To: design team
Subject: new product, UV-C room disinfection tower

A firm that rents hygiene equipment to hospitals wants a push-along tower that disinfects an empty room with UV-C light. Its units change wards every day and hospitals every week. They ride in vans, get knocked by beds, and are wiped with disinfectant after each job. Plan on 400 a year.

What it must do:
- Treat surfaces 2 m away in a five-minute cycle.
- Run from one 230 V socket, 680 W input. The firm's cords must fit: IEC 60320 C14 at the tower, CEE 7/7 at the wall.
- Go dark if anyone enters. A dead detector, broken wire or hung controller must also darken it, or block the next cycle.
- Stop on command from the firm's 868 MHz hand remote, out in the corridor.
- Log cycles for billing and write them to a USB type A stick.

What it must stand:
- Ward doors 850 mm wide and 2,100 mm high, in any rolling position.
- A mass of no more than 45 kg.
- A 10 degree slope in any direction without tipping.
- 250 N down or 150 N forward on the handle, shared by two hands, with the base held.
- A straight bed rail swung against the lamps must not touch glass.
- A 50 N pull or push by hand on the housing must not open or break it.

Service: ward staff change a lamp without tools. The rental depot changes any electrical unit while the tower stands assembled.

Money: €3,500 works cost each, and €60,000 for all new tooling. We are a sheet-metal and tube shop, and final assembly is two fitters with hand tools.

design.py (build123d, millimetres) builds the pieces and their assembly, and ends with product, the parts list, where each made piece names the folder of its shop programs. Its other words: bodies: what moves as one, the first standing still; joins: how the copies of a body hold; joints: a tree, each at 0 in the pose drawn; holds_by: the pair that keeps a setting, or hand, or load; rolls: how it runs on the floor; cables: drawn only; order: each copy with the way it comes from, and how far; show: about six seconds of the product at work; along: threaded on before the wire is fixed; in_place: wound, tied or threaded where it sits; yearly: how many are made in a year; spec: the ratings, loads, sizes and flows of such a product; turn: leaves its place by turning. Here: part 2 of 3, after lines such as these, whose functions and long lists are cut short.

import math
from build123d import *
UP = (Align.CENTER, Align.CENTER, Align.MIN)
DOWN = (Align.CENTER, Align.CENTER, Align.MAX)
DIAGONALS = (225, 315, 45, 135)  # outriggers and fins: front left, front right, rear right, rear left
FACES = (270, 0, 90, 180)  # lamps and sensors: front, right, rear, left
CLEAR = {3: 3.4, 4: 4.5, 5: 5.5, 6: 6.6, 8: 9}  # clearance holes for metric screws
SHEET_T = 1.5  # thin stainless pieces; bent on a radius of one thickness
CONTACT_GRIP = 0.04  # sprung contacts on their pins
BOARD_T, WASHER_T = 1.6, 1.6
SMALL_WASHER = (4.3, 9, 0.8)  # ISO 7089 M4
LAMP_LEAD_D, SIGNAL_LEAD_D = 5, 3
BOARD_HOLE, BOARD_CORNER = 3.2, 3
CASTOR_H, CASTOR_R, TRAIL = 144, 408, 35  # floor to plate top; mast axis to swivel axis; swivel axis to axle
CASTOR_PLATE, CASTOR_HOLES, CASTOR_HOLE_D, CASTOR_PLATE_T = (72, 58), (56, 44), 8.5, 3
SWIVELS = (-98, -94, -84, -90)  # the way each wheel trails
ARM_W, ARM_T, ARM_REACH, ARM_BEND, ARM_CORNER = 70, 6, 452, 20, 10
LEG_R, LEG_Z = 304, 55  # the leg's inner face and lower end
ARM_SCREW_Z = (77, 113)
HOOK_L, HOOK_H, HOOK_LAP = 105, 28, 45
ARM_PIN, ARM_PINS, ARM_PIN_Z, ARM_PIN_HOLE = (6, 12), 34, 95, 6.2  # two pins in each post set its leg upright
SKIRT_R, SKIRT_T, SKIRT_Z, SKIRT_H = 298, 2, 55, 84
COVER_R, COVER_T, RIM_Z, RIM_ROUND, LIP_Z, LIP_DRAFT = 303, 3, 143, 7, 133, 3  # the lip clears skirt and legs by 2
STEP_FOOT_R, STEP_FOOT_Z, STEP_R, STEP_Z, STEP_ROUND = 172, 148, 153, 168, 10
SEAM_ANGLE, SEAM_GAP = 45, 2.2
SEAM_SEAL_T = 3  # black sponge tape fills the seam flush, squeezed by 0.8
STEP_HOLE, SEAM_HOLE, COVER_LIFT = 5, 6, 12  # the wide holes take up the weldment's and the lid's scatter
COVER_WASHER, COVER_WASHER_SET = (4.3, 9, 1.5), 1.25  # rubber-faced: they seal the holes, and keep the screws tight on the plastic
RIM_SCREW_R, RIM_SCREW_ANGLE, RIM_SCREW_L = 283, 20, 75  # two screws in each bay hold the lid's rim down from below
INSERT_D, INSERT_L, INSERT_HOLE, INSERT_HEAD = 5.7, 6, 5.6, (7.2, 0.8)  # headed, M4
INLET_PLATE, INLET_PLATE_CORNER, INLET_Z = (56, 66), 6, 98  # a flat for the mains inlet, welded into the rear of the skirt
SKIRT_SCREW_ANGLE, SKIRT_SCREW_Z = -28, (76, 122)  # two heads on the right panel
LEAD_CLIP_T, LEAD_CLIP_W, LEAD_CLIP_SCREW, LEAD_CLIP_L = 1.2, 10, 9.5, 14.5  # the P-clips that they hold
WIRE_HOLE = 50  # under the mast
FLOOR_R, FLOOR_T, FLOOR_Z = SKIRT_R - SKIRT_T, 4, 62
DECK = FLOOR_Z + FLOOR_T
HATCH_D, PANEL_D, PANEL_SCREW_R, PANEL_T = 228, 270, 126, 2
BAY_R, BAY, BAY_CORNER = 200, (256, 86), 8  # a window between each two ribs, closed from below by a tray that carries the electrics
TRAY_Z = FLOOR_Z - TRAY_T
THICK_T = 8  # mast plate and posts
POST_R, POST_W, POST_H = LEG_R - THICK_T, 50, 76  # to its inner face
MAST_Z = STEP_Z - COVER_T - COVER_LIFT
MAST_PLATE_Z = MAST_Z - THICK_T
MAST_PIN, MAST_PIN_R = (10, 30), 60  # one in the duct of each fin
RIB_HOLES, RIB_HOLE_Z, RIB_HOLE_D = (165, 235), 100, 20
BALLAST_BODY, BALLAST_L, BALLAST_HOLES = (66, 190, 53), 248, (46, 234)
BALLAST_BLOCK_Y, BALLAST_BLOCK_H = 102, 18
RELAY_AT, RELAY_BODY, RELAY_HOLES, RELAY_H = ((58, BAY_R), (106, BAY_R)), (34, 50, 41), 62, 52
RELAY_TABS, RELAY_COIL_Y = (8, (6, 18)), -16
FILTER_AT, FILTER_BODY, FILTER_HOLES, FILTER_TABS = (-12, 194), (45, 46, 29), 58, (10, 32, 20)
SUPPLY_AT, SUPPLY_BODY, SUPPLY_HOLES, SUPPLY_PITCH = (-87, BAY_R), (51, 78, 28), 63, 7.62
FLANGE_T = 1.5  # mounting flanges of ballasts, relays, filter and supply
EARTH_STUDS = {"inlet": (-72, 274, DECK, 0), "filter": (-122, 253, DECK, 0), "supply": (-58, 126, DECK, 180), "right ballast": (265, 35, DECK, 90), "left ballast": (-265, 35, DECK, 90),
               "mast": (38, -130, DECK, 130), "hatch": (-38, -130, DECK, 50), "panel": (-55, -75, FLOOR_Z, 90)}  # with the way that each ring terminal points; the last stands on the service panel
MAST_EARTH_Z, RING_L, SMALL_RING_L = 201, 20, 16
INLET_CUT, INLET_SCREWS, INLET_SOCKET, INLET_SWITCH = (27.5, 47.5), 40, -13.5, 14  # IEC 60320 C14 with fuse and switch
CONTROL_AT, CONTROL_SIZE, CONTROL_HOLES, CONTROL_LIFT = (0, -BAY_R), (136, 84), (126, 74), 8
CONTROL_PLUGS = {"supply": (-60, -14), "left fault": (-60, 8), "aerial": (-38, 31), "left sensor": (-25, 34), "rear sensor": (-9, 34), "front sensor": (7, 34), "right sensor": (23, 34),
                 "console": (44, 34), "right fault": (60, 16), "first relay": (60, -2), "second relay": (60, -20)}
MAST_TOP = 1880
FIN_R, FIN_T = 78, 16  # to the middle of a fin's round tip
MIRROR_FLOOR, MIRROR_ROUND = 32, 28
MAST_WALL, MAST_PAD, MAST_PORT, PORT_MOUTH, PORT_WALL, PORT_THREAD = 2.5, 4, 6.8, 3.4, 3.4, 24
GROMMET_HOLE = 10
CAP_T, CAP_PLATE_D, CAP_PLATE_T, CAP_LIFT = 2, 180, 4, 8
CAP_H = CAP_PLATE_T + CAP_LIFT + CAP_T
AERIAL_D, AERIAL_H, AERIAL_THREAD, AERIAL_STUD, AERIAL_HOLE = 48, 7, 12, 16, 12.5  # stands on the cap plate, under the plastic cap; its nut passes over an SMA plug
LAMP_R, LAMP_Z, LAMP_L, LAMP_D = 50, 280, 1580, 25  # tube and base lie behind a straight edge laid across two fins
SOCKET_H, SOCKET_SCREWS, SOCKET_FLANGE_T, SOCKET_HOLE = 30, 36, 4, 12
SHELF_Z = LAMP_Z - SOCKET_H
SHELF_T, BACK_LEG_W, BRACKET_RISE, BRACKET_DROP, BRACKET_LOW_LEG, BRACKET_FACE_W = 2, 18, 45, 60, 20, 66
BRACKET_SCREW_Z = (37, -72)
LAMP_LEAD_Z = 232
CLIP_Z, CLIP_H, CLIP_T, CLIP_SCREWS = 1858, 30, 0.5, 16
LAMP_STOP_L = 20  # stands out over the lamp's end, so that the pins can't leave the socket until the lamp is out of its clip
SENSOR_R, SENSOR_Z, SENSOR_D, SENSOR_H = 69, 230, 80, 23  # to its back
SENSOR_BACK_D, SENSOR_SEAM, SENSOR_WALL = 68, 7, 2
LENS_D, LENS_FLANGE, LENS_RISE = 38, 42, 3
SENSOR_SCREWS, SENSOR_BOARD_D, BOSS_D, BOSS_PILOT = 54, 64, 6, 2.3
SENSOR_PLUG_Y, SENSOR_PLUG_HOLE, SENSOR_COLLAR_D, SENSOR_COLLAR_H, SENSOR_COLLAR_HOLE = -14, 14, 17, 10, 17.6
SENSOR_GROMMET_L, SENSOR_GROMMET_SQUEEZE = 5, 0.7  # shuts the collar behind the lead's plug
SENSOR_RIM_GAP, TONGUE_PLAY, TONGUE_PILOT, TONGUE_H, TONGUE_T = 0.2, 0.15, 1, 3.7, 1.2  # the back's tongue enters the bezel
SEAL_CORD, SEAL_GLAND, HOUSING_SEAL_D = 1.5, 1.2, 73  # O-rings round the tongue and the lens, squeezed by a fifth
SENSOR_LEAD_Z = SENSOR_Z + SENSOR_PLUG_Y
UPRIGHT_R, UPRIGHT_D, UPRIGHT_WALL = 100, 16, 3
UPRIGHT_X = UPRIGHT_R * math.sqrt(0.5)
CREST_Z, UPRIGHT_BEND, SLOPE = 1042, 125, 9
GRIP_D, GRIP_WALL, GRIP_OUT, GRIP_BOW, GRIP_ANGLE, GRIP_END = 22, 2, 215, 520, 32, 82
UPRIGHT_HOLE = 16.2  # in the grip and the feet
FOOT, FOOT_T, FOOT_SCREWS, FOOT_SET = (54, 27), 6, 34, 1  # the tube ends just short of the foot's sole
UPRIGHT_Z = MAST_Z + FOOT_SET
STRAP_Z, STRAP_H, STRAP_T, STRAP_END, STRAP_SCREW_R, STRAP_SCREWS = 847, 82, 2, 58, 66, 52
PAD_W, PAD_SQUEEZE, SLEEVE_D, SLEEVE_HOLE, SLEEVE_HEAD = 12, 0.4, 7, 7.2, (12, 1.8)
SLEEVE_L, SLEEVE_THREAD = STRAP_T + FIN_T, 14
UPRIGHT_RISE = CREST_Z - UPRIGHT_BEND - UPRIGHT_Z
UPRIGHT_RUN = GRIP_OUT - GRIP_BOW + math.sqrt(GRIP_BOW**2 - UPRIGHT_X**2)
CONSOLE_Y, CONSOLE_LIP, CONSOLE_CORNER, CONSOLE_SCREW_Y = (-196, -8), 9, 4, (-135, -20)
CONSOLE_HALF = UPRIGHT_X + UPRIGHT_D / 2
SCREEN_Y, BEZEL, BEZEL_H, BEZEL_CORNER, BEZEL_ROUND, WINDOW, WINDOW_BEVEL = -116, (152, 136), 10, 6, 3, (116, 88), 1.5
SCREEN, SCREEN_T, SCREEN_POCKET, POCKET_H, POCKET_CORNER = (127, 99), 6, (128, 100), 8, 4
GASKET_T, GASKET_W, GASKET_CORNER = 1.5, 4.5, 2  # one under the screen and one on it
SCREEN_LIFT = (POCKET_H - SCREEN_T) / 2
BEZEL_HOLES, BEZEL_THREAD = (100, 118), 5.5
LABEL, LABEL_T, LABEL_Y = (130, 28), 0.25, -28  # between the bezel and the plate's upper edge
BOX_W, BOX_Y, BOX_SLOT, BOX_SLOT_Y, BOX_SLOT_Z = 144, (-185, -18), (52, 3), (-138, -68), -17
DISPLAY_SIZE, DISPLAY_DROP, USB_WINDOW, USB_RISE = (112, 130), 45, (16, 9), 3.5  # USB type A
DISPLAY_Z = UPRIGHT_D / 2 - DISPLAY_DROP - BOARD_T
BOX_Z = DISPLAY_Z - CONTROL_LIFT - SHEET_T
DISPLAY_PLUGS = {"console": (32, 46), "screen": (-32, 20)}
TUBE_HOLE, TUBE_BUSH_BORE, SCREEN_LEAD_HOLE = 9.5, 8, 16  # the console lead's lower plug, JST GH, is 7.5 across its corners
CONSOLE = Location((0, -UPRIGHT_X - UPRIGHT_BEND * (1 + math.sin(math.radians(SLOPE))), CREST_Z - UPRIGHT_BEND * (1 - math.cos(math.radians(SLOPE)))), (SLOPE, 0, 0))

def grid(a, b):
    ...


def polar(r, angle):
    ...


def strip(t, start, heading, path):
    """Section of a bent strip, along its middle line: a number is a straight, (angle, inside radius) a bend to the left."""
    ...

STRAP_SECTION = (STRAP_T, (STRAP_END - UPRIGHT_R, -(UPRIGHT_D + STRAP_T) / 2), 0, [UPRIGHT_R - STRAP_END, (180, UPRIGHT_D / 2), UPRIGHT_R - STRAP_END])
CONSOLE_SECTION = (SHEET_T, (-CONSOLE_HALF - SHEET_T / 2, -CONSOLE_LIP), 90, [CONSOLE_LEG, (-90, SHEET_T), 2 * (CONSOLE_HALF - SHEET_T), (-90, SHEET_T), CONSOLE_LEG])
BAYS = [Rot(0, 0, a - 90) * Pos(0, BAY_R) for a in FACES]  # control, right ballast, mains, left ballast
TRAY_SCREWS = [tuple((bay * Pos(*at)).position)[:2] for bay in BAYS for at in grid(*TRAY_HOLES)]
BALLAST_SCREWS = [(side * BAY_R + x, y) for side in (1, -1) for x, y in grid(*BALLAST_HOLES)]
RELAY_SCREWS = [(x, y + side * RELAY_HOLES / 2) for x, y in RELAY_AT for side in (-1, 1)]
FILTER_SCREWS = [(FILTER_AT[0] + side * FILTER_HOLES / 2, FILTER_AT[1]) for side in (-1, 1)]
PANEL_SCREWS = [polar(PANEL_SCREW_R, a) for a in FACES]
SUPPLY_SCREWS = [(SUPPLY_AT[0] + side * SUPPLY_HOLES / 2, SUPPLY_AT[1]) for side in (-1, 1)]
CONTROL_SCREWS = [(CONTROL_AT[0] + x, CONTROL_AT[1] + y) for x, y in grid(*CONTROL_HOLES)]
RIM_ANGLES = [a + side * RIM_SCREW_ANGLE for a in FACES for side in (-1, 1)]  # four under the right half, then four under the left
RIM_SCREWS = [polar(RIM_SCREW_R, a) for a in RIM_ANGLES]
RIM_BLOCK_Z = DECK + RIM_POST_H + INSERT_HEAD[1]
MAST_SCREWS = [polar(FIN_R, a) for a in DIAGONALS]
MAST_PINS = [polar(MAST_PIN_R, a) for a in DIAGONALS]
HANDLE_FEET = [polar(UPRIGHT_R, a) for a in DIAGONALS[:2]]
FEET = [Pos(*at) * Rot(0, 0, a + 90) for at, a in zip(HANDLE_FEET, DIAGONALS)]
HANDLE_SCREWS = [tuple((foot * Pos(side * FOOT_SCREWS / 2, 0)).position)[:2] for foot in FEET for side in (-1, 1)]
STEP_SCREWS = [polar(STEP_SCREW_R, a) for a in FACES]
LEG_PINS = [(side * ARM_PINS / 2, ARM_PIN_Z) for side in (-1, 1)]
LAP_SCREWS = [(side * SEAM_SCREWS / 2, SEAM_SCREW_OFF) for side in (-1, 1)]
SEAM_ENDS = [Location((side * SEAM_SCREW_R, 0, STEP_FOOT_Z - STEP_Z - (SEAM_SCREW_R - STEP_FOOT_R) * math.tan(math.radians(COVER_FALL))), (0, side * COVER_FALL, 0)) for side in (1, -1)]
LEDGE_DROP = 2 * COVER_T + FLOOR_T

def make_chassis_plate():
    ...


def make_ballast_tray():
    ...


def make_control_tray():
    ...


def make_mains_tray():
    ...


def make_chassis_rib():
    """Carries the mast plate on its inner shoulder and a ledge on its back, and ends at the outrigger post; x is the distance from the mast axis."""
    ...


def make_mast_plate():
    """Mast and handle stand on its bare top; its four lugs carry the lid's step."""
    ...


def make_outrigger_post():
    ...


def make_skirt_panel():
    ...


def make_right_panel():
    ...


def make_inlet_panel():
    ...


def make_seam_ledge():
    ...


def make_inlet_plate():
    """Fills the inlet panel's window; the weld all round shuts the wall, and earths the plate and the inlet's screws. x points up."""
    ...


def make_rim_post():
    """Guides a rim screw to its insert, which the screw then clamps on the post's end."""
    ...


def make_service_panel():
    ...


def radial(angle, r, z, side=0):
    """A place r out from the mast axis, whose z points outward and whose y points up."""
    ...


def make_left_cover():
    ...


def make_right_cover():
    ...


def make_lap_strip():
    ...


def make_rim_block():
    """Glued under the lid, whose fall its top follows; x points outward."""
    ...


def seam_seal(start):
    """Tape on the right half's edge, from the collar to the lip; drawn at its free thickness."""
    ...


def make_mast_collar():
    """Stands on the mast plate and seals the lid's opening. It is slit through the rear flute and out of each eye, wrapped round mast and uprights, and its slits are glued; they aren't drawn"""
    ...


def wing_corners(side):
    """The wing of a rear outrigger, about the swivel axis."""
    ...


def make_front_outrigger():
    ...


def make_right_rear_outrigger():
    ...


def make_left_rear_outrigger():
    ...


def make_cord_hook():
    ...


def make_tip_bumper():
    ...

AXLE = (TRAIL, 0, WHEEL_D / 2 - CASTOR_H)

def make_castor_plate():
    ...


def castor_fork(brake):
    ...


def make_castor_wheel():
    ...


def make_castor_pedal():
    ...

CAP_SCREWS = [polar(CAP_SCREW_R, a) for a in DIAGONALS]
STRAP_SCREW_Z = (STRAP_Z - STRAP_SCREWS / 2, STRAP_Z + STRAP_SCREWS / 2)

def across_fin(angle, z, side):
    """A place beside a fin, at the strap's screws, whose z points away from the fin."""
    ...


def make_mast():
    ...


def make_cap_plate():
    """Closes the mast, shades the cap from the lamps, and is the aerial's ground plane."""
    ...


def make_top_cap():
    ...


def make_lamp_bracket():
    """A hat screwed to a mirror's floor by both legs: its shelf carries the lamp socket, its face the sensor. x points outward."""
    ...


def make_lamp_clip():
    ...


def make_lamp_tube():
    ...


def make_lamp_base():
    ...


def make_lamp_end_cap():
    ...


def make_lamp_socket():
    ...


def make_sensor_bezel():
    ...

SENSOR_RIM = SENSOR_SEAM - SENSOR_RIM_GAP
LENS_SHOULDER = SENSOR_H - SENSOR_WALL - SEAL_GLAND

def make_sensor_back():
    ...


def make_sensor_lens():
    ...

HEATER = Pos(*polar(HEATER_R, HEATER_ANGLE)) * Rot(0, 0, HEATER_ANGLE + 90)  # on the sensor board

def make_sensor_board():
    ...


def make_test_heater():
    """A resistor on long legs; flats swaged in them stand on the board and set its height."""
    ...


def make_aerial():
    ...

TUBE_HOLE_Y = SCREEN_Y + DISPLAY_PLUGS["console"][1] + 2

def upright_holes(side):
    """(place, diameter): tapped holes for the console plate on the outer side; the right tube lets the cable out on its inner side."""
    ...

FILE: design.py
def upright(side):
    with BuildPart() as tube:
        with BuildLine(Plane.YZ) as path:
            Line((0, 0), (0, UPRIGHT_RISE))
            JernArc((0, UPRIGHT_RISE), (0, 1), UPRIGHT_BEND, 90 + SLOPE)
            end = (-UPRIGHT_BEND * (1 + math.sin(math.radians(SLOPE))), UPRIGHT_RISE + UPRIGHT_BEND * math.cos(math.radians(SLOPE)))
            PolarLine(end, UPRIGHT_RUN, 180 + SLOPE)
        with BuildSketch():
            Circle(UPRIGHT_D / 2)
            Circle(UPRIGHT_D / 2 - UPRIGHT_WALL, mode=Mode.SUBTRACT)
        sweep(path=path.line)
        for place, d in upright_holes(side):
            with Locations(place):
                Hole(d / 2, UPRIGHT_D / 2)
    return tube.part


def make_right_upright():
    return upright(1)


def make_left_upright():
    return upright(-1)


def make_handle_foot():
    """A flange welded round an upright's lower end, and screwed to the mast plate from above."""
    with BuildPart() as foot:
        with BuildSketch():
            SlotOverall(*FOOT)
        extrude(amount=FOOT_T)
        Hole(UPRIGHT_HOLE / 2)
        with GridLocations(FOOT_SCREWS, 0, 2, 1):
            Hole(CLEAR[6] / 2)
    return foot.part


GRIP_BOW_END = (GRIP_BOW * math.sin(math.radians(GRIP_ANGLE / 2)), GRIP_BOW * (1 - math.cos(math.radians(GRIP_ANGLE / 2))))
GRIP_TIP = tuple(a + b for a, b in zip(GRIP_BOW_END, polar(GRIP_END, GRIP_ANGLE / 2)))


def make_grip():
    (bx, by), (tx, ty) = GRIP_BOW_END, GRIP_TIP
    with BuildPart() as grip:
        with BuildLine() as path:
            Line((-tx, ty), (-bx, by))
            ThreePointArc((-bx, by), (0, 0), (bx, by))
            Line((bx, by), (tx, ty))
        with BuildSketch(Plane((-tx, ty, 0), z_dir=(bx - tx, ty - by, 0), x_dir=(0, 0, 1))):
            Circle(GRIP_D / 2)
            Circle(GRIP_D / 2 - GRIP_WALL, mode=Mode.SUBTRACT)
        sweep(path=path.line)
        with Locations(*[Location((side * UPRIGHT_X, GRIP_OUT - UPRIGHT_RUN, 0), (-90, 0, 0)) for side in (-1, 1)]):
            Cylinder(UPRIGHT_HOLE / 2, GRIP_D, align=UP, mode=Mode.SUBTRACT)  # sockets for the uprights
    return grip.part


def make_grip_plug():
    bore = GRIP_D / 2 - GRIP_WALL
    with BuildPart() as plug:
        Cylinder(GRIP_D / 2, 4, align=UP)
        fillet(plug.edges().group_by(Axis.Z)[-1], 1.6)
        Cylinder(bore - 1.2, 13, align=DOWN)
        with Locations(*[(0, 0, -2.8 * k) for k in (1, 2, 3, 4)]):
            Cylinder(bore + 0.6, 1.2, align=UP)  # fins, which the tube bends back
        Cylinder(bore - 2.8, 13, align=DOWN, mode=Mode.SUBTRACT)
    return plug.part


def make_handle_strap():
    with BuildPart() as strap:
        with BuildSketch(Plane.XZ):
            add(strip(*STRAP_SECTION))
        extrude(amount=STRAP_H / 2, both=True)
        fillet(strap.edges().filter_by(Axis.Z).group_by(Axis.X)[0], 5)
        for d, leg in ((CLEAR[5], UP), (SLEEVE_HOLE, DOWN)):  # the screws' leg, and the sleeve nuts'
            with Locations((STRAP_SCREW_R - UPRIGHT_R, 0, 0)), GridLocations(0, STRAP_SCREWS, 1, 2):
                Cylinder(d / 2, UPRIGHT_D, align=leg, mode=Mode.SUBTRACT)
    return strap.part


def strap_pad_section():
    with BuildSketch() as section:
        Rectangle(UPRIGHT_R - FIN_R - 10, PAD_W)
        with GridLocations(UPRIGHT_R - FIN_R + 2 * PAD_SQUEEZE, 0, 2, 1):
            Circle(UPRIGHT_D / 2, mode=Mode.SUBTRACT)
    return section.sketch


def make_strap_pad():
    """Self-adhesive rubber saddle between a fin's tip and an upright, which the strap squeezes."""
    with BuildPart() as pad:
        extrude(strap_pad_section(), amount=STRAP_H / 2 - 1, both=True)
    return pad.part


def make_console_plate():
    with BuildPart() as plate:
        with BuildSketch(Plane.XZ.offset(-CONSOLE_Y[1])):
            add(strip(*CONSOLE_SECTION))
        extrude(amount=CONSOLE_Y[1] - CONSOLE_Y[0])
        fillet(plate.edges().filter_by(Axis.X).group_by(Axis.Z)[0], CONSOLE_CORNER)
        with Locations(*[Location((0, y, 0), (0, 90, 0)) for y in CONSOLE_SCREW_Y]):
            Hole(CLEAR[4] / 2)
        with Locations((0, SCREEN_Y, 0)):
            with GridLocations(*BEZEL_HOLES, 2, 2):
                Hole(CLEAR[3] / 2)
            with Locations(DISPLAY_PLUGS["screen"]):
                Hole(SCREEN_LEAD_HOLE / 2)
    return plate.part


BOX_L = BOX_Y[1] - BOX_Y[0]
BOX_SIDE_H, BOX_END_H = -UPRIGHT_D / 2 - 0.4 - BOX_Z, UPRIGHT_D / 2 - 0.5 - BOX_Z
BOX_RELIEF, BOX_GAP = 3 * SHEET_T, 0.3
BOX_HOLES = [(x, y + SCREEN_Y - sum(BOX_Y) / 2) for x, y in grid(*BEZEL_HOLES)]
USB_Z = DISPLAY_Z + BOARD_T + USB_RISE


def box_side():
    """A side wall above its bend, with its two vents; y is the height above the box's underside."""
    with BuildSketch() as wall:
        with Locations((0, BOX_RELIEF)):
            Rectangle(BOX_L - 2 * (SHEET_T + BOX_GAP), BOX_SIDE_H - BOX_RELIEF, align=(Align.CENTER, Align.MIN))
        with Locations(*[(y - sum(BOX_Y) / 2, BOX_SLOT_Z - BOX_Z) for y in BOX_SLOT_Y]):
            SlotOverall(*BOX_SLOT, mode=Mode.SUBTRACT)
    return wall.sketch


def box_end(port):
    """An end wall above its bend, which rises between the uprights; the front one has the USB window."""
    with BuildSketch() as wall:
        with Locations((0, BOX_RELIEF)):
            Rectangle(BOX_W, BOX_SIDE_H - BOX_RELIEF, align=(Align.CENTER, Align.MIN))
            Rectangle(2 * UPRIGHT_X - UPRIGHT_D - 1, BOX_END_H - BOX_RELIEF, align=(Align.CENTER, Align.MIN))
        if port:
            with Locations((0, USB_Z - BOX_Z)):
                RectangleRounded(*USB_WINDOW, 2, mode=Mode.SUBTRACT)
    return wall.sketch


def make_console_box():
    t = SHEET_T
    with BuildPart() as box:
        for plane, across, along in ((Plane.XZ, BOX_W, BOX_L), (Plane.YZ, BOX_L, BOX_W)):
            with BuildSketch(plane):
                add(strip(t, ((t - across) / 2, BOX_RELIEF), -90, [BOX_RELIEF - 2 * t, (90, t), across - 4 * t, (90, t), BOX_RELIEF - 2 * t]))
            extrude(amount=along / 2 - BOX_RELIEF, both=True)
        for at in (-BOX_W / 2, BOX_W / 2 - t):
            with BuildSketch(Plane.YZ.offset(at)):
                add(box_side())
            extrude(amount=t)
        for at, port in ((BOX_L / 2 - t, True), (-BOX_L / 2, False)):
            with BuildSketch(Plane.XZ.offset(at)):
                add(box_end(port))
            extrude(amount=t)
        with Locations(*BOX_HOLES):
            Hole(CLEAR[3] / 2)
    return box.part


def make_screen_bezel():
    with BuildPart() as bezel:
        with BuildSketch():
            RectangleRounded(*BEZEL, BEZEL_CORNER)
        extrude(amount=BEZEL_H)
        fillet(bezel.edges().group_by(Axis.Z)[-1], BEZEL_ROUND)
        with BuildSketch():
            RectangleRounded(*WINDOW, POCKET_CORNER)
        extrude(amount=BEZEL_H, mode=Mode.SUBTRACT)
        chamfer(bezel.faces().sort_by(Axis.Z)[-1].inner_wires()[0].edges(), WINDOW_BEVEL)
        with BuildSketch():
            RectangleRounded(*SCREEN_POCKET, POCKET_CORNER)
        extrude(amount=POCKET_H, mode=Mode.SUBTRACT)
        with GridLocations(*BEZEL_HOLES, 2, 2):
            Cylinder(3 / 2, BEZEL_THREAD, align=UP, mode=Mode.SUBTRACT)
            Cylinder(2.5 / 2, BEZEL_THREAD + 1.5, align=UP, mode=Mode.SUBTRACT)
    return bezel.part


def make_screen_gasket():
    with BuildPart() as gasket:
        with BuildSketch():
            RectangleRounded(*SCREEN, POCKET_CORNER)
            RectangleRounded(SCREEN[0] - 2 * GASKET_W, SCREEN[1] - 2 * GASKET_W, GASKET_CORNER, mode=Mode.SUBTRACT)
        extrude(amount=GASKET_T)
    return gasket.part


def make_touchscreen():
    with BuildPart() as screen:
        with BuildSketch():
            RectangleRounded(*SCREEN, POCKET_CORNER)
        extrude(amount=SCREEN_T)
        with Locations(DISPLAY_PLUGS["screen"]):
            Box(11, 5, 5, align=DOWN)  # keyed socket for its lead
    return screen.part


def make_warning_label():
    with BuildPart() as label:
        with BuildSketch():
            RectangleRounded(*LABEL, 3)
        extrude(amount=LABEL_T)
    return label.part


def make_usb_cap():
    with BuildPart() as cap:
        with BuildSketch():
            RectangleRounded(USB_WINDOW[0] + 5, USB_WINDOW[1] + 5, 6)
        extrude(amount=3)
        fillet(cap.edges().group_by(Axis.Z)[-1], 1.2)
        with BuildSketch():
            RectangleRounded(USB_WINDOW[0] + 0.4, USB_WINDOW[1] + 0.4, 2.2)
        extrude(amount=-SHEET_T - 0.5)
    return cap.part


def plain_board(size, holes):
    with BuildPart() as board:
        with BuildSketch():
            RectangleRounded(*size, BOARD_CORNER)
            with GridLocations(*holes, 2, 2):
                Circle(BOARD_HOLE / 2, mode=Mode.SUBTRACT)
        extrude(amount=BOARD_T)
    return board.part


def make_display_board():
    return plain_board(DISPLAY_SIZE, BEZEL_HOLES)


def make_control_board():
    return plain_board(CONTROL_SIZE, CONTROL_HOLES)


# ---------------------------------------------------------------- bought electrics


def make_ballast():
    with BuildPart() as ballast:
        Box(*BALLAST_BODY, align=UP)
        fillet(ballast.edges().filter_by(Axis.Y).group_by(Axis.Z)[-1], 4)
        with BuildSketch():
            RectangleRounded(BALLAST_BODY[0], BALLAST_L, 4)
            with GridLocations(*BALLAST_HOLES, 2, 2):
                Circle(CLEAR[4] / 2, mode=Mode.SUBTRACT)
        extrude(amount=FLANGE_T)
        with GridLocations(0, 2 * BALLAST_BLOCK_Y, 1, 2):  # terminal blocks: mains at +y, lamps and fault contact at -y
            Box(58, 14, BALLAST_BLOCK_H, align=UP)
    return ballast.part


def make_relay():
    with BuildPart() as relay:
        Box(*RELAY_BODY, align=UP)
        with BuildSketch():
            SlotCenterToCenter(RELAY_HOLES, 12, rotation=90)
            with GridLocations(0, RELAY_HOLES, 1, 2):
                Circle(CLEAR[4] / 2, mode=Mode.SUBTRACT)
        extrude(amount=FLANGE_T)
        with Locations(*[(side * RELAY_TABS[0], y) for side in (-1, 1) for y in RELAY_TABS[1]]):
            Box(6.3, 0.8, RELAY_H, align=UP)
        with Locations((0, RELAY_COIL_Y)):
            Box(12, 6, RELAY_H, align=UP)  # keyed coil plug
    return relay.part


def make_line_filter():
    apart, reach, high = FILTER_TABS
    with BuildPart() as can:
        Box(*FILTER_BODY, align=UP)
        fillet(can.edges().filter_by(Axis.Z), 4)
        with BuildSketch():
            SlotCenterToCenter(FILTER_HOLES, 14)
            with GridLocations(FILTER_HOLES, 0, 2, 1):
                Circle(CLEAR[4] / 2, mode=Mode.SUBTRACT)
        extrude(amount=FLANGE_T)
        with Locations((-apart, 0, high), (apart, 0, high)):
            Box(0.8, 2 * reach, 6.3)
        with Locations((0, reach / 2, high / 2)):
            Box(6.3, reach, 0.8)  # earth tab
    return can.part


def make_power_supply():
    w, l, h = SUPPLY_BODY
    with BuildPart() as supply:
        with BuildSketch():
            Rectangle(w, l)
            SlotCenterToCenter(SUPPLY_HOLES, 10)
            with GridLocations(SUPPLY_HOLES, 0, 2, 1):
                Circle(CLEAR[4] / 2, mode=Mode.SUBTRACT)
        extrude(amount=FLANGE_T)
        with Locations((0, 7, 0)):
            Box(w, l - 14, h, align=UP)
        with Locations((0, 8 - l / 2, 0)):  # five screw terminals between barriers
            Box(5 * SUPPLY_PITCH + 1.5, 12, h - 13, align=UP)
            with GridLocations(SUPPLY_PITCH, 0, 6, 1):
                Box(1.5, 12, h - 5, align=UP)
            with GridLocations(SUPPLY_PITCH, 0, 5, 1):
                Cylinder(2.6, h - 10.5, align=UP)
        with Locations((0, 7, h)), GridLocations(8, 8, 4, 6):
            Cylinder(2.5, 2, mode=Mode.SUBTRACT)
    return supply.part


C14_PINS = ((-7, -2), (7, -2), (0, 2))
C14_SWITCH_TABS = [(x, INLET_SWITCH + y) for y in (-3.5, 3.5) for x in (-4, 4)]
C14_BEHIND = 32


def c14_outline(inset):
    return [(x - math.copysign(inset, x), y - math.copysign(inset, y)) for x, y in ((-12.3, -8.3), (12.3, -8.3), (12.3, 3.3), (7.3, 8.3), (-7.3, 8.3), (-12.3, 3.3))]


def make_mains_inlet():
    with BuildPart() as inlet:
        with BuildSketch():
            RectangleRounded(31, 51.5, 2)
            with GridLocations(INLET_SCREWS, 0, 2, 1):
                Circle(5)
            make_hull()
        extrude(amount=3)
        with BuildSketch():
            RectangleRounded(INLET_CUT[0] - 0.4, INLET_CUT[1] - 0.4, 2.3)
        extrude(amount=-24)
        with BuildSketch(Plane.XY.offset(3)):
            with Locations((0, INLET_SOCKET)):
                Polygon(*c14_outline(0), align=None)
        extrude(amount=-16.5, mode=Mode.SUBTRACT)
        with Locations(*[(x, INLET_SOCKET + y, -14) for x, y in C14_PINS]):
            Box(2, 4, 15.5, align=UP)
        with Locations(*[(x, INLET_SOCKET + y, -C14_BEHIND) for x, y in C14_PINS], *[(x, y, -C14_BEHIND) for x, y in C14_SWITCH_TABS]):
            Box(0.8, 4.8, 9, align=UP)
        with Locations((0, INLET_SWITCH, 3)):
            Box(19.2, 13, 18, mode=Mode.SUBTRACT)  # the rocker's well
        with Locations((0, 0, 3)), GridLocations(INLET_SCREWS, 0, 2, 1):
            CounterSinkHole(CLEAR[3] / 2, 3 * SUNK_HEAD / 2, counter_sink_angle=90)
        with BuildSketch(Plane.XY.offset(3)):  # fuse drawer
            Rectangle(24, 8)
            Rectangle(23, 7, mode=Mode.SUBTRACT)
        extrude(amount=-1.5, mode=Mode.SUBTRACT)
    return inlet.part


def make_mains_rocker():
    with BuildPart() as rocker:
        with BuildSketch(Plane.XZ):
            Polygon((-8.8, 3.2), (0, 1.8), (8.8, 3.2), (8.2, -3), (-8.2, -3), align=None)
        extrude(amount=6.3, both=True)
    return rocker.part


CORD_D, PLUG_L = 8, 62
CONNECTOR_L, CONNECTOR_W, TAIL_OUT, TAIL_L = 26, 19, 17, 52


def make_cord_connector():
    """IEC 60320 C13, angled down, so that it and the cord stay behind the bumpers; its origin is on the inlet's face."""
    with BuildPart() as connector:
        with BuildSketch():
            Polygon(*c14_outline(0.2), align=None)
            with Locations(*C14_PINS):
                Rectangle(2 - CONTACT_GRIP, 4 - CONTACT_GRIP, mode=Mode.SUBTRACT)
        extrude(amount=-16)
        with BuildSketch():
            RectangleRounded(28, CONNECTOR_W, 4)
        extrude(amount=CONNECTOR_L)
        fillet(connector.edges().group_by(Axis.Z)[-1], 3)
        with Locations(Location((0, 0, TAIL_OUT), (0, -90, 0))):
            Cone(7, CORD_D / 2 + 1, TAIL_L, align=UP)
    return connector.part


def make_cord_plug():
    """CEE 7/7"""
    with BuildPart() as plug:
        Cylinder(36.8 / 2, 17.5, align=UP)
        with Locations((0, 0, 17.5)):
            Cylinder(39.5 / 2, 4, align=UP)
        with Locations((0, 0, 21.5)):
            Cone(39.5 / 2, 8, 16.5, align=UP)
        with Locations((0, 0, 38)):
            Cone(7, CORD_D / 2 + 1, PLUG_L - 38, align=UP)
        with GridLocations(0, 2 * 20.2, 1, 2):
            Box(9, 10, 17.5, align=UP, mode=Mode.SUBTRACT)  # earth channels
        with GridLocations(19, 0, 2, 1):
            Cylinder(4.8 / 2, 19, align=DOWN)
    return plug.part


# ---------------------------------------------------------------- standard parts


def button_screw(d, length):
    head, high, key = {3: (5.7, 1.65, 2), 4: (7.6, 2.2, 2.5), 5: (9.5, 2.75, 3), 6: (10.5, 3.3, 4), 8: (14, 4.4, 5)}[d]
    with BuildPart() as screw:
        with BuildSketch(Plane.XZ):
            with BuildLine():
                Polyline((0.2 * head, high), (0, high), (0, -length), (0.4 * d, -length), (d / 2, 0.1 * d - length), (d / 2, 0), (head / 2, 0), (head / 2, 0.15 * high))
                RadiusArc((head / 2, 0.15 * high), (0.2 * head, high), -0.6 * head)
            make_face()
        revolve(axis=Axis.Z)
        with BuildSketch(Plane.XY.offset(high)):
            RegularPolygon(key / 2, 6, major_radius=False)
        extrude(amount=-0.6 * high, mode=Mode.SUBTRACT)
    return screw.part


def cap_screw(d, length, head, key):
    with BuildPart() as screw:
        Cylinder(head / 2, d, align=UP)
        Cylinder(d / 2, length, align=DOWN)
        chamfer(screw.edges().group_by(Axis.Z)[0] + screw.edges().group_by(Axis.Z)[-1], 0.1 * d)
        with BuildSketch(Plane.XY.offset(d)):
            RegularPolygon(key / 2, 6, major_radius=False)
        extrude(amount=-0.55 * d, mode=Mode.SUBTRACT)
    return screw.part


SUNK_HEAD = 2.24  # ISO 10642, times the thread


def countersunk_screw(d, length, key):
    with BuildPart() as screw:
        Cone(d / 2, SUNK_HEAD * d / 2, (SUNK_HEAD - 1) * d / 2, align=DOWN)
        Cylinder(d / 2, length, align=DOWN)
        with BuildSketch():
            RegularPolygon(key / 2, 6, major_radius=False)
        extrude(amount=-0.4 * d, mode=Mode.SUBTRACT)
    return screw.part


def make_tapping_screw():
    with BuildPart() as screw:
        Cylinder(5.5 / 2, 2.4, align=UP)
        fillet(screw.edges().group_by(Axis.Z)[-1], 1)
        Cylinder(2.9 / 2, 19 - 2.3, align=DOWN)
        with Locations((0, 0, -19)):
            Cone(0.3, 2.9 / 2, 2.3, align=UP)
    return screw.part


def nut(d, flats, high, collar=0):
    with BuildPart() as part:
        with BuildSketch():
            RegularPolygon(flats / 2, 6, major_radius=False)
        extrude(amount=high)
        if collar:
            Cylinder(0.47 * flats, high + collar, align=UP)
        Hole(d / 2)
    return part.part


def washer(bore, outside, thick=WASHER_T):
    with BuildPart() as ring:
        Cylinder(outside / 2, thick, align=UP)
        Hole(bore / 2)
    return ring.part


def make_strap_sleeve():
    """A sleeve nut, held by its hexagon socket. It crosses the hollow fin and ends on the strap's other leg, so that the screw clamps on solid metal."""
    with BuildPart() as sleeve:
        Cylinder(SLEEVE_HEAD[0] / 2, SLEEVE_HEAD[1], align=UP)
        fillet(sleeve.edges().group_by(Axis.Z)[-1], 1.2)
        Cylinder(SLEEVE_D / 2, SLEEVE_L, align=DOWN)
        chamfer(sleeve.edges().group_by(Axis.Z)[0], 0.3)
        with BuildSketch(Plane.XY.offset(SLEEVE_HEAD[1])):
            RegularPolygon(4 / 2, 6, major_radius=False)
        extrude(amount=-3.5, mode=Mode.SUBTRACT)
        with Locations((0, 0, -SLEEVE_L)):
            Cylinder(5 / 2, SLEEVE_THREAD, align=UP, mode=Mode.SUBTRACT)
    return sleeve.part


def spring_pin(d, length):
    with BuildPart() as pin:
        Cylinder(d / 2, length, align=UP)
        chamfer(pin.edges().filter_by(GeomType.CIRCLE), 0.1 * d)
        Hole(0.3 * d)
        Box(d, 0.12 * d, length, align=(Align.MIN, Align.CENTER, Align.MIN), mode=Mode.SUBTRACT)
    return pin.part


def o_ring(bore):
    with BuildPart() as ring:
        Torus((bore + SEAL_CORD) / 2, SEAL_CORD / 2)
    return ring.part


STUD_L, STUD_FLANGE = 12, 1


def make_weld_stud():
    with BuildPart() as stud:
        Cylinder(7.5 / 2, STUD_FLANGE, align=UP)
        Cylinder(6 / 2, STUD_L, align=UP)
        chamfer(stud.edges().group_by(Axis.Z)[-1], 0.6)
    return stud.part


STANDOFF_STUD = 6


def standoff_bore(length):
    return min(length - 2, 8)


def standoff(d, length):
    with BuildPart() as post:
        with BuildSketch():
            RegularPolygon({3: 5.5, 4: 7}[d] / 2, 6, major_radius=False)
        extrude(amount=length)
        Cylinder(d / 2, STANDOFF_STUD, align=DOWN)
        with Locations((0, 0, length)):
            Cylinder(d / 2, standoff_bore(length), align=DOWN, mode=Mode.SUBTRACT)
    return post.part


def grommet(hole, bore, panel):
    """Pushed in from the side of its flange, until its lip catches behind the panel."""
    with BuildPart() as ring:
        Cylinder(hole / 2 + 2, 2, align=UP)
        fillet(ring.edges().group_by(Axis.Z)[-1], 1)
        Cylinder(hole / 2, panel, align=DOWN)
        with Locations((0, 0, -panel)):
            Cone(hole / 2 - 0.5, hole / 2 + 0.6, 2, align=DOWN)
        Hole(bore / 2)
    return ring.part


def cable_bush(hole, bore, depth, squeeze=0.3):
    """Drawn at its free size, so much a side over its hole."""
    with BuildPart() as bush:
        Cylinder(hole / 2 + 1.5, 1.5, align=UP)
        Cylinder(hole / 2 + squeeze, depth, align=DOWN)
        Hole(bore / 2)
    return bush.part


def make_rim_insert():
    with BuildPart() as insert:
        Cylinder(INSERT_HEAD[0] / 2, INSERT_HEAD[1], align=DOWN)
        Cylinder(INSERT_D / 2, INSERT_L, align=UP)
        Hole(4 / 2)
    return insert.part


LEAD_CLIP_EYE = SIGNAL_LEAD_D / 2 + LEAD_CLIP_T


def make_lead_clip():
    """Drawn closed; the lead runs along y, and the origin lies under the screw."""
    with BuildPart() as clip:
        with BuildSketch(Plane.XZ):
            with Locations((-LEAD_CLIP_SCREW, 0)):
                Rectangle(LEAD_CLIP_L, 2 * LEAD_CLIP_T, align=(Align.MIN, Align.MIN))
            with Locations((-LEAD_CLIP_SCREW, LEAD_CLIP_EYE)):
                Circle(LEAD_CLIP_EYE)
                Circle(SIGNAL_LEAD_D / 2, mode=Mode.SUBTRACT)
        extrude(amount=LEAD_CLIP_W / 2, both=True)
        fillet(clip.edges().filter_by(Axis.Z).group_by(Axis.X)[-1], 4)
        Hole(CLEAR[4] / 2)
    return clip.part


RING_T = 0.8


def ring_terminal(bore, outside, length):
    barrel = outside / 2 + 3.5
    with BuildPart() as ring:
        with BuildSketch():
            Circle(outside / 2)
            Rectangle(barrel + 1, 3.4, align=(Align.MIN, Align.CENTER))
            Circle(bore / 2, mode=Mode.SUBTRACT)
        extrude(amount=RING_T)
        with Locations(Location((barrel, 0, 2), (0, 90, 0))):
            Cylinder(2, length - barrel, align=UP)
    return ring.part


# ---------------------------------------------------------------- places

FLIP = Rot(180, 0, 0)
ARMS = [Rot(0, 0, a) * Pos(CASTOR_R, 0, CASTOR_H) for a in DIAGONALS]
FORKS = [Pos(*polar(CASTOR_R, a), CASTOR_H) * Rot(0, 0, turn) for a, turn in zip(DIAGONALS, SWIVELS)]
WING_END = (ARMS[2] * Pos(*wing_corners(1)[-1])).position
HOOKS = [Location((side * (WING_END.X + HOOK_LAP - HOOK_L / 2), WING_END.Y, CASTOR_H + ARM_T - HOOK_H / 2), (-90, 0, 0)) for side in (1, -1)]
SENSORS = [radial(a, SENSOR_R, SENSOR_Z) for a in FACES]
SOCKETS = [Rot(0, 0, a) * Pos(LAMP_R, 0, SHELF_Z) for a in FACES]
LAMPS = [place * Pos(0, 0, SOCKET_H) for place in SOCKETS]
INLET = Location(Plane((0, SKIRT_R, INLET_Z), x_dir=(0, 0, 1), z_dir=(0, 1, 0)))
CONNECTOR = INLET * Pos(0, INLET_SOCKET, 3)
ROCKER = INLET * Pos(0, INLET_SWITCH, 2)
WALL_PLUG = Location((745, 790, 39.5 / 2), (90, 0, 0))
RING_SEAT = STUD_FLANGE + WASHER_T
STUDS = [Pos(x, y, z) for x, y, z, _ in EARTH_STUDS.values()]
RINGS = {name: Pos(x, y, z + RING_SEAT) * Rot(0, 0, turn) for name, (x, y, z, turn) in EARTH_STUDS.items()}
RIM_BLOCKS = [Rot(0, 0, a) * Pos(RIM_SCREW_R, 0, RIM_BLOCK_Z) for a in RIM_ANGLES]

LEAD_CLIPS = [radial(SKIRT_SCREW_ANGLE, FLOOR_R, z) * FLIP * Rot(0, 0, turn) for z, turn in zip(SKIRT_SCREW_Z, (90, -90))]
SEAM = Pos(0, 0, STEP_Z) * Rot(0, 0, SEAM_ANGLE)
ON_SEAM = [SEAM * end * Pos(*at) for end in SEAM_ENDS for at in LAP_SCREWS]
ON_STEP = [Pos(*at, STEP_Z) for at in STEP_SCREWS]
STRAP_SIDES = list(zip(DIAGONALS, (1, -1)))  # each front fin, and its side toward the other
MAST_RING = radial(90, MIRROR_FLOOR - MAST_PAD, MAST_EARTH_Z) * FLIP * Rot(0, 0, 90)
CONTROL = Pos(*CONTROL_AT, FLOOR_Z + CONTROL_LIFT)
GRIP = CONSOLE * Pos(0, -GRIP_OUT, 0)
ON_SCREEN = CONSOLE * Pos(0, SCREEN_Y, UPRIGHT_D / 2 + SHEET_T)
DISPLAY = CONSOLE * Pos(0, SCREEN_Y, DISPLAY_Z)
AERIAL_Z = MAST_TOP + CAP_PLATE_T

if __name__ == "__main__":
    rib, post, skirt, ledge, lap = make_chassis_rib(), make_outrigger_post(), make_skirt_panel(), make_seam_ledge(), make_lap_strip()
    front_outrigger, hook, bumper, stud = make_front_outrigger(), make_cord_hook(), make_tip_bumper(), make_weld_stud()
    castor_plate, brake_fork, fork, wheel, pedal = make_castor_plate(), castor_fork(True), castor_fork(False), make_castor_wheel(), make_castor_pedal()
    bracket, clip, socket, lamp_tube, lamp_base, lamp_cap = make_lamp_bracket(), make_lamp_clip(), make_lamp_socket(), make_lamp_tube(), make_lamp_base(), make_lamp_end_cap()
    sensor_back, sensor_board, sensor_lens, sensor_bezel = make_sensor_back(), make_sensor_board(), make_sensor_lens(), make_sensor_bezel()
    foot, plug, strap, saddle = make_handle_foot(), make_grip_plug(), make_handle_strap(), make_strap_pad()
    ballast, relay, ballast_tray, ring, sleeve = make_ballast(), make_relay(), make_ballast_tray(), ring_terminal(6.4, 11, RING_L), make_strap_sleeve()
    m3, m3_long, m4, m4_8, m4_10, m4_12, m5, m6 = (button_screw(*size) for size in ((3, 6), (3, 12), (4, 6), (4, 8), (4, 10), (4, 12), (5, 10), (6, 12)))
    m8_leg, m8_cap, m8_mast = (button_screw(8, length) for length in (16, 20, 30))
    m3_sunk, tapping, m4_washer, m6_washer, m8_washer = countersunk_screw(3, 8, 2), make_tapping_screw(), washer(*COVER_WASHER), washer(6.4, 12), washer(8.4, 16)
    m3_nut, m6_nut, leg_pin, mast_pin = nut(3, 5.5, 2.4, 1.6), nut(6, 10, 5.2, 1.8), spring_pin(*ARM_PIN), spring_pin(*MAST_PIN)
    short_standoff, long_standoff, cover_standoff, cap_standoff, lamp_stop = (standoff(*size) for size in ((3, CONTROL_LIFT), (3, DISPLAY_DROP), (4, COVER_LIFT), (4, CAP_LIFT), (4, LAMP_STOP_L)))
    housing_seal, lens_seal, gasket, bush = o_ring(HOUSING_SEAL_D), o_ring(LENS_D), make_screen_gasket(), cable_bush(TUBE_HOLE, TUBE_BUSH_BORE, UPRIGHT_WALL)
    rib_grommet, lamp_grommet, sensor_grommet = grommet(RIB_HOLE_D, 15, FLOOR_T), grommet(GROMMET_HOLE, LAMP_LEAD_D, MAST_PAD), grommet(GROMMET_HOLE, SIGNAL_LEAD_D, MAST_PAD)
    rim_post, rim_block, rim_insert, m4_long, small_washer, m4_nut = make_rim_post(), make_rim_block(), make_rim_insert(), cap_screw(4, RIM_SCREW_L, 7, 3), washer(*SMALL_WASHER), nut(4, 7, 3.2, 1.8)
    heater, back_grommet, lead_clip = make_test_heater(), cable_bush(SENSOR_PLUG_HOLE, SIGNAL_LEAD_D, SENSOR_GROMMET_L, SENSOR_GROMMET_SQUEEZE), make_lead_clip()
    assembly = Compound(children=[
        Pos(0, 0, FLOOR_Z) * make_chassis_plate(),  # Chassis plate-1
        *[Rot(0, 0, a) * Location((0, FLOOR_T / 2, DECK), (90, 0, 0)) * rib for a in DIAGONALS],  # Chassis rib
        *[radial(a, POST_R, SKIRT_Z) * post for a in DIAGONALS],  # Outrigger post
        Pos(0, 0, MAST_PLATE_Z) * make_mast_plate(),  # Mast plate-1
        *[Rot(0, 0, a) * Pos(0, 0, SKIRT_Z) * skirt for a in (270, 180)],  # Skirt panel
        Pos(0, 0, SKIRT_Z) * make_right_panel(),  # Right panel-1
        Location((0, 0, SKIRT_Z), (0, 0, 90)) * make_inlet_panel(),  # Inlet panel-1
        INLET * Pos(0, 0, -FLOOR_T) * make_inlet_plate(),  # Inlet plate-1
        *[Pos(*at, DECK) * rim_post for at in RIM_SCREWS],  # Rim post
        *[radial(SKIRT_SCREW_ANGLE, SKIRT_R, z) * m4_12 for z in SKIRT_SCREW_Z],  # Skirt screw
        *[place * lead_clip for place in LEAD_CLIPS],  # Lead clip
        *[place * Pos(0, 0, 2 * LEAD_CLIP_T) * small_washer for place in LEAD_CLIPS],  # Lead clip washer
        *[place * Pos(0, 0, 2 * LEAD_CLIP_T + SMALL_WASHER[2]) * m4_nut for place in LEAD_CLIPS],  # Lead clip nut
        *[SEAM * end * Pos(0, 0, -LEDGE_DROP) * ledge for end in SEAM_ENDS],  # Seam ledge
        *[radial(a, POST_R, z, side) * leg_pin for a in DIAGONALS for side, z in LEG_PINS],  # Outrigger pin
        *[Pos(*at, MAST_PLATE_Z) * mast_pin for at in MAST_PINS],  # Mast pin
        *[Rot(0, 0, a) * Location((r, -FLOOR_T / 2, RIB_HOLE_Z), (90, 0, 0)) * rib_grommet for a in DIAGONALS for r in RIB_HOLES],  # Rib grommet
        *[place * stud for place in STUDS],  # Earth stud
        *[place * Pos(0, 0, STUD_FLANGE) * m6_washer for place in STUDS],  # Earth washer
        *[place * ring for place in RINGS.values()],  # Earth ring terminal
        *[place * Pos(0, 0, RING_SEAT + RING_T) * m6_nut for place in STUDS],  # Earth nut
        Pos(0, 0, TRAY_Z) * BAYS[0] * make_control_tray(),  # Control tray-1
        Pos(0, 0, TRAY_Z) * BAYS[2] * make_mains_tray(),  # Mains tray-1
        *[Pos(0, 0, TRAY_Z) * bay * ballast_tray for bay in BAYS[1::2]],  # Ballast tray
        *[Pos(*at, TRAY_Z) * FLIP * m4_8 for at in TRAY_SCREWS],  # Tray screw, thread lock
        *[Pos(side * BAY_R, 0, FLOOR_Z) * ballast for side in (1, -1)],  # Ballast
        *[Pos(*at, FLOOR_Z) * relay for at in RELAY_AT],  # Power relay
        Pos(*FILTER_AT, FLOOR_Z) * make_line_filter(),  # Line filter-1
        Pos(*SUPPLY_AT, FLOOR_Z) * make_power_supply(),  # Power supply-1
        *[Pos(*at, FLOOR_Z + FLANGE_T) * m4 for at in BALLAST_SCREWS + RELAY_SCREWS + FILTER_SCREWS + SUPPLY_SCREWS],  # Unit screw, thread lock
        INLET * make_mains_inlet(),  # Mains inlet-1
        ROCKER * Rot(0, -9, 0) * make_mains_rocker(),  # Mains switch rocker-1
        *[INLET * Pos(side * INLET_SCREWS / 2, 0, 3) * m3_sunk for side in (-1, 1)],  # Inlet screw
        CONNECTOR * make_cord_connector(),  # Cord connector-1
        WALL_PLUG * make_cord_plug(),  # Mains plug-1
        *[Pos(*at, FLOOR_Z) * short_standoff for at in CONTROL_SCREWS],  # Control standoff
        CONTROL * make_control_board(),  # Control board-1
        *[CONTROL * Pos(*at, BOARD_T) * m3 for at in grid(*CONTROL_HOLES)],  # Control board screw
        Pos(0, 0, MAST_Z) * grommet(WIRE_HOLE, WIRE_HOLE - 8, THICK_T),  # Step grommet-1
        *[Pos(*at, MAST_Z) * cover_standoff for at in STEP_SCREWS],  # Cover standoff
        SEAM * make_right_cover(),  # Right cover-1
        *[SEAM * end * Pos(0, 0, -2 * COVER_T) * lap for end in SEAM_ENDS],  # Lap strip
        SEAM * Pos(0, (SEAM_SEAL_T - SEAM_GAP) / 2) * seam_seal(FIN_R),  # Rear seam seal-1
        SEAM * Pos(0, (SEAM_SEAL_T - SEAM_GAP) / 2) * Rot(0, 0, 180) * seam_seal(UPRIGHT_R),  # Front seam seal-1
        SEAM * make_left_cover(),  # Left cover-1
        Pos(0, 0, MAST_Z) * make_mast_collar(),  # Mast collar-1
        *[place * rim_block for place in RIM_BLOCKS],  # Rim block
        *[place * rim_insert for place in RIM_BLOCKS],  # Rim insert
        *[Pos(*at, FLOOR_Z) * FLIP * small_washer for at in RIM_SCREWS],  # Rim washer
        *[Pos(*at, FLOOR_Z - SMALL_WASHER[2]) * FLIP * m4_long for at in RIM_SCREWS],  # Rim screw
        *[place * m4_washer for place in ON_STEP + ON_SEAM],  # Cover washer
        *[place * Pos(0, 0, COVER_WASHER_SET) * m4_10 for place in ON_STEP],  # Step screw
        *[place * Pos(0, 0, COVER_WASHER_SET) * m4_12 for place in ON_SEAM],  # Seam screw
        Pos(0, 0, FLOOR_Z - PANEL_T) * make_service_panel(),  # Service panel-1
        *[Pos(*at, FLOOR_Z - PANEL_T) * FLIP * m4 for at in PANEL_SCREWS],  # Panel screw, thread lock
        *[place * front_outrigger for place in ARMS[:2]],  # Front outrigger
        ARMS[2] * make_right_rear_outrigger(),  # Right rear outrigger-1
        ARMS[3] * make_left_rear_outrigger(),  # Left rear outrigger-1
        *[place * hook for place in HOOKS],  # Cord hook
        *[radial(a, LEG_R + ARM_T, z) * m8_leg for a in DIAGONALS for z in ARM_SCREW_Z],  # Outrigger screw, thread lock
        *[place * Pos(ARM_REACH - CASTOR_R, 0, ARM_T / 2) * bumper for place in ARMS],  # Tip bumper
        *[place * Pos(*at) * FLIP * stud for place in ARMS for at in grid(*CASTOR_HOLES)],  # Castor stud
        *[place * Pos(*at, -CASTOR_PLATE_T) * FLIP * m6_washer for place in ARMS for at in grid(*CASTOR_HOLES)],  # Castor washer
        *[place * Pos(*at, -CASTOR_PLATE_T - WASHER_T) * FLIP * m6_nut for place in ARMS for at in grid(*CASTOR_HOLES)],  # Castor nut
        *[place * castor_plate for place in ARMS[:2]],  # Front castor plate
        *[place * brake_fork for place in FORKS[:2]],  # Front castor fork
        *[place * Pos(*AXLE) * wheel for place in FORKS[:2]],  # Front castor wheel
        *[place * pedal for place in FORKS[:2]],  # Brake pedal
        *[place * castor_plate for place in ARMS[2:]],  # Rear castor plate
        *[place * fork for place in FORKS[2:]],  # Rear castor fork
        *[place * Pos(*AXLE) * wheel for place in FORKS[2:]],  # Rear castor wheel
        Pos(0, 0, MAST_Z) * make_mast(),  # Mast-1
        *[Pos(*at, MAST_PLATE_Z) * FLIP * m8_washer for at in MAST_SCREWS],  # Mast washer
        *[Pos(*at, MAST_PLATE_Z - WASHER_T) * FLIP * m8_mast for at in MAST_SCREWS],  # Mast screw, thread lock
        *[radial(a, MIRROR_FLOOR, LAMP_LEAD_Z) * lamp_grommet for a in FACES],  # Lamp lead grommet
        *[radial(a, MIRROR_FLOOR, SENSOR_LEAD_Z) * sensor_grommet for a in FACES],  # Sensor lead grommet
        radial(90, MIRROR_FLOOR, MAST_EARTH_Z) * m4_10,  # Mast earth screw-1
        MAST_RING * ring_terminal(4.3, 8, SMALL_RING_L),  # Mast ring terminal-1
        MAST_RING * Pos(0, 0, RING_T) * m4_nut,  # Mast earth nut-1
        *[Rot(0, 0, a) * Pos(MIRROR_FLOOR, 0, SHELF_Z) * bracket for a in FACES],  # Lamp bracket
        *[radial(a, MIRROR_FLOOR + SHELF_T, SHELF_Z + z) * m4 for a in FACES for z in BRACKET_SCREW_Z],  # Lamp bracket screw, thread lock
        *[place * socket for place in SOCKETS],  # Lamp socket
        *[place * Pos(0, side * SOCKET_SCREWS / 2, SOCKET_FLANGE_T) * m3_long for place in SOCKETS for side in (-1, 1)],  # Socket screw
        *[place * Pos(0, side * SOCKET_SCREWS / 2, -SHELF_T) * FLIP * m3_nut for place in SOCKETS for side in (-1, 1)],  # Socket nut
        *[radial(a, MIRROR_FLOOR, CLIP_Z) * clip for a in FACES],  # Lamp clip
        *[radial(a, MIRROR_FLOOR + CLIP_T, CLIP_Z - CLIP_SCREWS / 2) * m4 for a in FACES],  # Clip screw, thread lock
        *[radial(a, MIRROR_FLOOR + CLIP_T, CLIP_Z + CLIP_SCREWS / 2) * lamp_stop for a in FACES],  # Lamp stop, thread lock
        *[place * lamp_tube for place in LAMPS],  # UV-C lamp
        *[place * lamp_base for place in LAMPS],  # Pin base
        *[place * lamp_cap for place in LAMPS],  # End ferrule
        *[place * sensor_back for place in SENSORS],  # Sensor back
        *[place * Pos(0, 0, SENSOR_SEAM - BOARD_T) * sensor_board for place in SENSORS],  # Sensor board
        *[place * Pos(0, 0, SENSOR_SEAM) * HEATER * heater for place in SENSORS],  # Test heater
        *[place * Pos(0, SENSOR_PLUG_Y, -SENSOR_COLLAR_H) * FLIP * back_grommet for place in SENSORS],  # Sensor back grommet
        *[place * sensor_lens for place in SENSORS],  # Sensor lens
        *[place * Pos(0, 0, SENSOR_RIM + TONGUE_PILOT + SEAL_CORD / 2) * housing_seal for place in SENSORS],  # Housing seal
        *[place * Pos(0, 0, LENS_SHOULDER + SEAL_GLAND / 2) * lens_seal for place in SENSORS],  # Lens seal
        *[place * sensor_bezel for place in SENSORS],  # Sensor bezel
        *[place * Pos(side * SENSOR_SCREWS / 2, 0, -SHELF_T) * FLIP * tapping for place in SENSORS for side in (-1, 1)],  # Sensor screw
        Pos(0, 0, MAST_TOP) * make_cap_plate(),  # Cap plate-1
        *[Pos(*at, AERIAL_Z) * m8_cap for at in MAST_SCREWS],  # Cap screw, thread lock
        Pos(0, 0, AERIAL_Z) * make_aerial(),  # Aerial-1
        Pos(0, 0, MAST_TOP) * FLIP * nut(AERIAL_THREAD, 18, 6),  # Aerial nut-1
        *[Pos(*at, AERIAL_Z) * cap_standoff for at in CAP_SCREWS],  # Cap standoff
        Pos(0, 0, MAST_TOP) * make_top_cap(),  # Top cap-1
        *[Pos(*at, MAST_TOP + CAP_H) * m4 for at in CAP_SCREWS],  # Top screw
        *[Pos(0, 0, MAST_Z) * place * foot for place in FEET],  # Handle foot
        *[Pos(*at, MAST_Z + FOOT_T) * m6 for at in HANDLE_SCREWS],  # Handle screw, thread lock
        Pos(*HANDLE_FEET[0], UPRIGHT_Z) * make_left_upright(),  # Left upright-1
        Pos(*HANDLE_FEET[1], UPRIGHT_Z) * make_right_upright(),  # Right upright-1
        CONSOLE * Location((UPRIGHT_X - UPRIGHT_D / 2, TUBE_HOLE_Y, 0), (0, -90, 0)) * bush,  # Tube grommet-1
        Pos(*HANDLE_FEET[1], MAST_PLATE_Z) * FLIP * bush,  # Tube grommet-2
        GRIP * make_grip(),  # Grip-1
        *[GRIP * Pos(side * GRIP_TIP[0], GRIP_TIP[1], 0) * Rot(0, 0, side * GRIP_ANGLE / 2) * Rot(0, side * 90, 0) * plug for side in (-1, 1)],  # Grip plug
        *[Rot(0, 0, a) * Pos((FIN_R + UPRIGHT_R) / 2, 0, STRAP_Z) * saddle for a in DIAGONALS[:2]],  # Strap pad
        *[Rot(0, 0, a) * Location((UPRIGHT_R, 0, STRAP_Z), (90 * side, 0, 0)) * strap for a, side in STRAP_SIDES],  # Handle strap
        *[across_fin(a, z, side * (FIN_T / 2 + STRAP_T)) * sleeve for a, side in STRAP_SIDES for z in STRAP_SCREW_Z],  # Strap sleeve
        *[across_fin(a, z, -side * (FIN_T / 2 + STRAP_T)) * m5 for a, side in STRAP_SIDES for z in STRAP_SCREW_Z],  # Strap screw, thread lock
        CONSOLE * make_console_plate(),  # Console plate-1
        *[CONSOLE * Location((side * (CONSOLE_HALF + SHEET_T), y, 0), (0, side * 90, 0)) * m4 for side in (-1, 1) for y in CONSOLE_SCREW_Y],  # Console screw, thread lock
        ON_SCREEN * Pos(0, 0, SCREEN_LIFT) * make_touchscreen(),  # Touchscreen-1
        *[ON_SCREEN * Pos(0, 0, z) * gasket for z in (0, SCREEN_LIFT + SCREEN_T)],  # Screen gasket
        ON_SCREEN * make_screen_bezel(),  # Screen bezel-1
        CONSOLE * Pos(0, LABEL_Y, UPRIGHT_D / 2 + SHEET_T) * make_warning_label(),  # Warning label-1
        *[ON_SCREEN * Pos(*at, -SHEET_T) * FLIP * long_standoff for at in grid(*BEZEL_HOLES)],  # Display standoff
        DISPLAY * make_display_board(),  # Display board-1
        *[DISPLAY * Pos(*at) * FLIP * short_standoff for at in grid(*BEZEL_HOLES)],  # Box standoff
        CONSOLE * Pos(0, sum(BOX_Y) / 2, BOX_Z) * make_console_box(),  # Console box-1
        *[CONSOLE * Pos(x, SCREEN_Y + y, BOX_Z) * FLIP * m3 for x, y in grid(*BEZEL_HOLES)],  # Box screw, thread lock
        CONSOLE * Location((0, BOX_Y[0], USB_Z), (90, 0, 0)) * make_usb_cap(),  # USB dust cap-1
    ])


# ---------------------------------------------------------------- wiring


def xyz(place, *at):
    return [round(v, 2) for v in (place * Pos(*at)).position]


def way(place, *direction):
    return [round(b - a, 4) for a, b in zip(place.position, (place * Pos(*direction)).position)]


def cable(d, colour, *corners):
    """A lead through its corners, each rounded on 3.2 diameters, or on the radius that follows its coordinates."""
    points = [Vector(c[:3]) for c in corners]
    ways = [(b - a).normalized() for a, b in zip(points, points[1:])]
    through = [(points[0], ways[0])]
    for corner, p, u, w in zip(corners[1:], points[1:], ways, ways[1:]):
        lead = (corner[3] if len(corner) > 3 else 3.2 * d) * math.tan(math.radians(u.get_angle(w)) / 2)
        through += [(p - u * lead, u), (p + w * lead, w)]
    through.append((points[-1], ways[-1]))
    return {"d": d, "finish": f"{colour} plastic", "through": [["frame", [round(v, 2) for v in p], [round(v, 4) for v in u]] for p, u in through]}


def rib_pass(angle, hole, turn, across=0, up=0):
    """Two corners that take a lead squarely through a rib's grommet; turn is 1 anticlockwise, -1 clockwise."""
    return [xyz(Rot(0, 0, angle), RIB_HOLES[hole] + across, s * turn * 20, RIB_HOLE_Z + up) for s in (-1, 1)]


def from_board(plug, z):
    x, y = (a + b for a, b in zip(CONTROL_AT, CONTROL_PLUGS[plug]))
    return [(x, y, FLOOR_Z + CONTROL_LIFT + BOARD_T), (x, y, z)]


def inlet_tab(x, y, back):
    return [xyz(INLET, x, y, -C14_BEHIND - run) for run in (0, back)]


def filter_tab(x, end, run, z=FILTER_TABS[2]):
    return [(FILTER_AT[0] + x, FILTER_AT[1] + end * (FILTER_TABS[1] + r), FLOOR_Z + z) for r in (0, run)]


def relay_tab(k, x, y, z):
    return [(RELAY_AT[k][0] + x, RELAY_AT[k][1] + y, h) for h in (FLOOR_Z + RELAY_H, z)]


def supply_terminal(k, run):
    return [(SUPPLY_AT[0] + k * SUPPLY_PITCH, SUPPLY_AT[1] + 2 - SUPPLY_BODY[1] / 2 - r, FLOOR_Z + 13) for r in (0, run)]


def ballast_terminal(side, x, end, z):
    return [(side * (BAY_R + x), end * BALLAST_BLOCK_Y, h) for h in (FLOOR_Z + BALLAST_BLOCK_H, z)]


def ring_end(place, run, length=RING_L):
    return [xyz(place, length + r, 0, 2) for r in (0, run)]


def mains_wiring():
    wires = []
    for pole, (colour, s) in enumerate((("brown", 1), ("blue", -1))):
        tab_x, tab_y, pin = RELAY_TABS[0], RELAY_TABS[1][pole], C14_PINS[pole]
        load = filter_tab(s * FILTER_TABS[0], -1, 11 + 9 * pole)
        aisle = (RELAY_AT[0][0] - 26 - 6 * pole, load[1][1])
        wires += [cable(2.4, colour, *route) for route in (
            [*inlet_tab(pin[0], INLET_SOCKET + pin[1], 9), *inlet_tab(*C14_SWITCH_TABS[pole], 9)[::-1]],  # fuse to switch
            [*inlet_tab(*C14_SWITCH_TABS[2 + pole], 13), *filter_tab(s * FILTER_TABS[0], 1, 8)[::-1]],
            [*load, *supply_terminal(2 - pole, 16 + 9 * pole)[::-1]],
            [*load, (*aisle, load[1][2]), (*aisle, 126), (aisle[0], RELAY_AT[0][1] + tab_y, 126), *relay_tab(0, -tab_x, tab_y, 126)[::-1]],
            [*relay_tab(0, tab_x, tab_y, 124), *relay_tab(1, -tab_x, tab_y, 124)[::-1]],
            [*relay_tab(1, tab_x, tab_y, 130), *rib_pass(45, 1, -1, -3 * s), *ballast_terminal(1, -8 * s, 1, RIB_HOLE_Z)[::-1]],
            [*relay_tab(1, tab_x, tab_y, 134), (-RELAY_AT[1][0], RELAY_AT[1][1] + tab_y, 134), *rib_pass(135, 1, 1, -3 * s), *ballast_terminal(-1, -8 * s, 1, RIB_HOLE_Z)[::-1]])]
    return wires
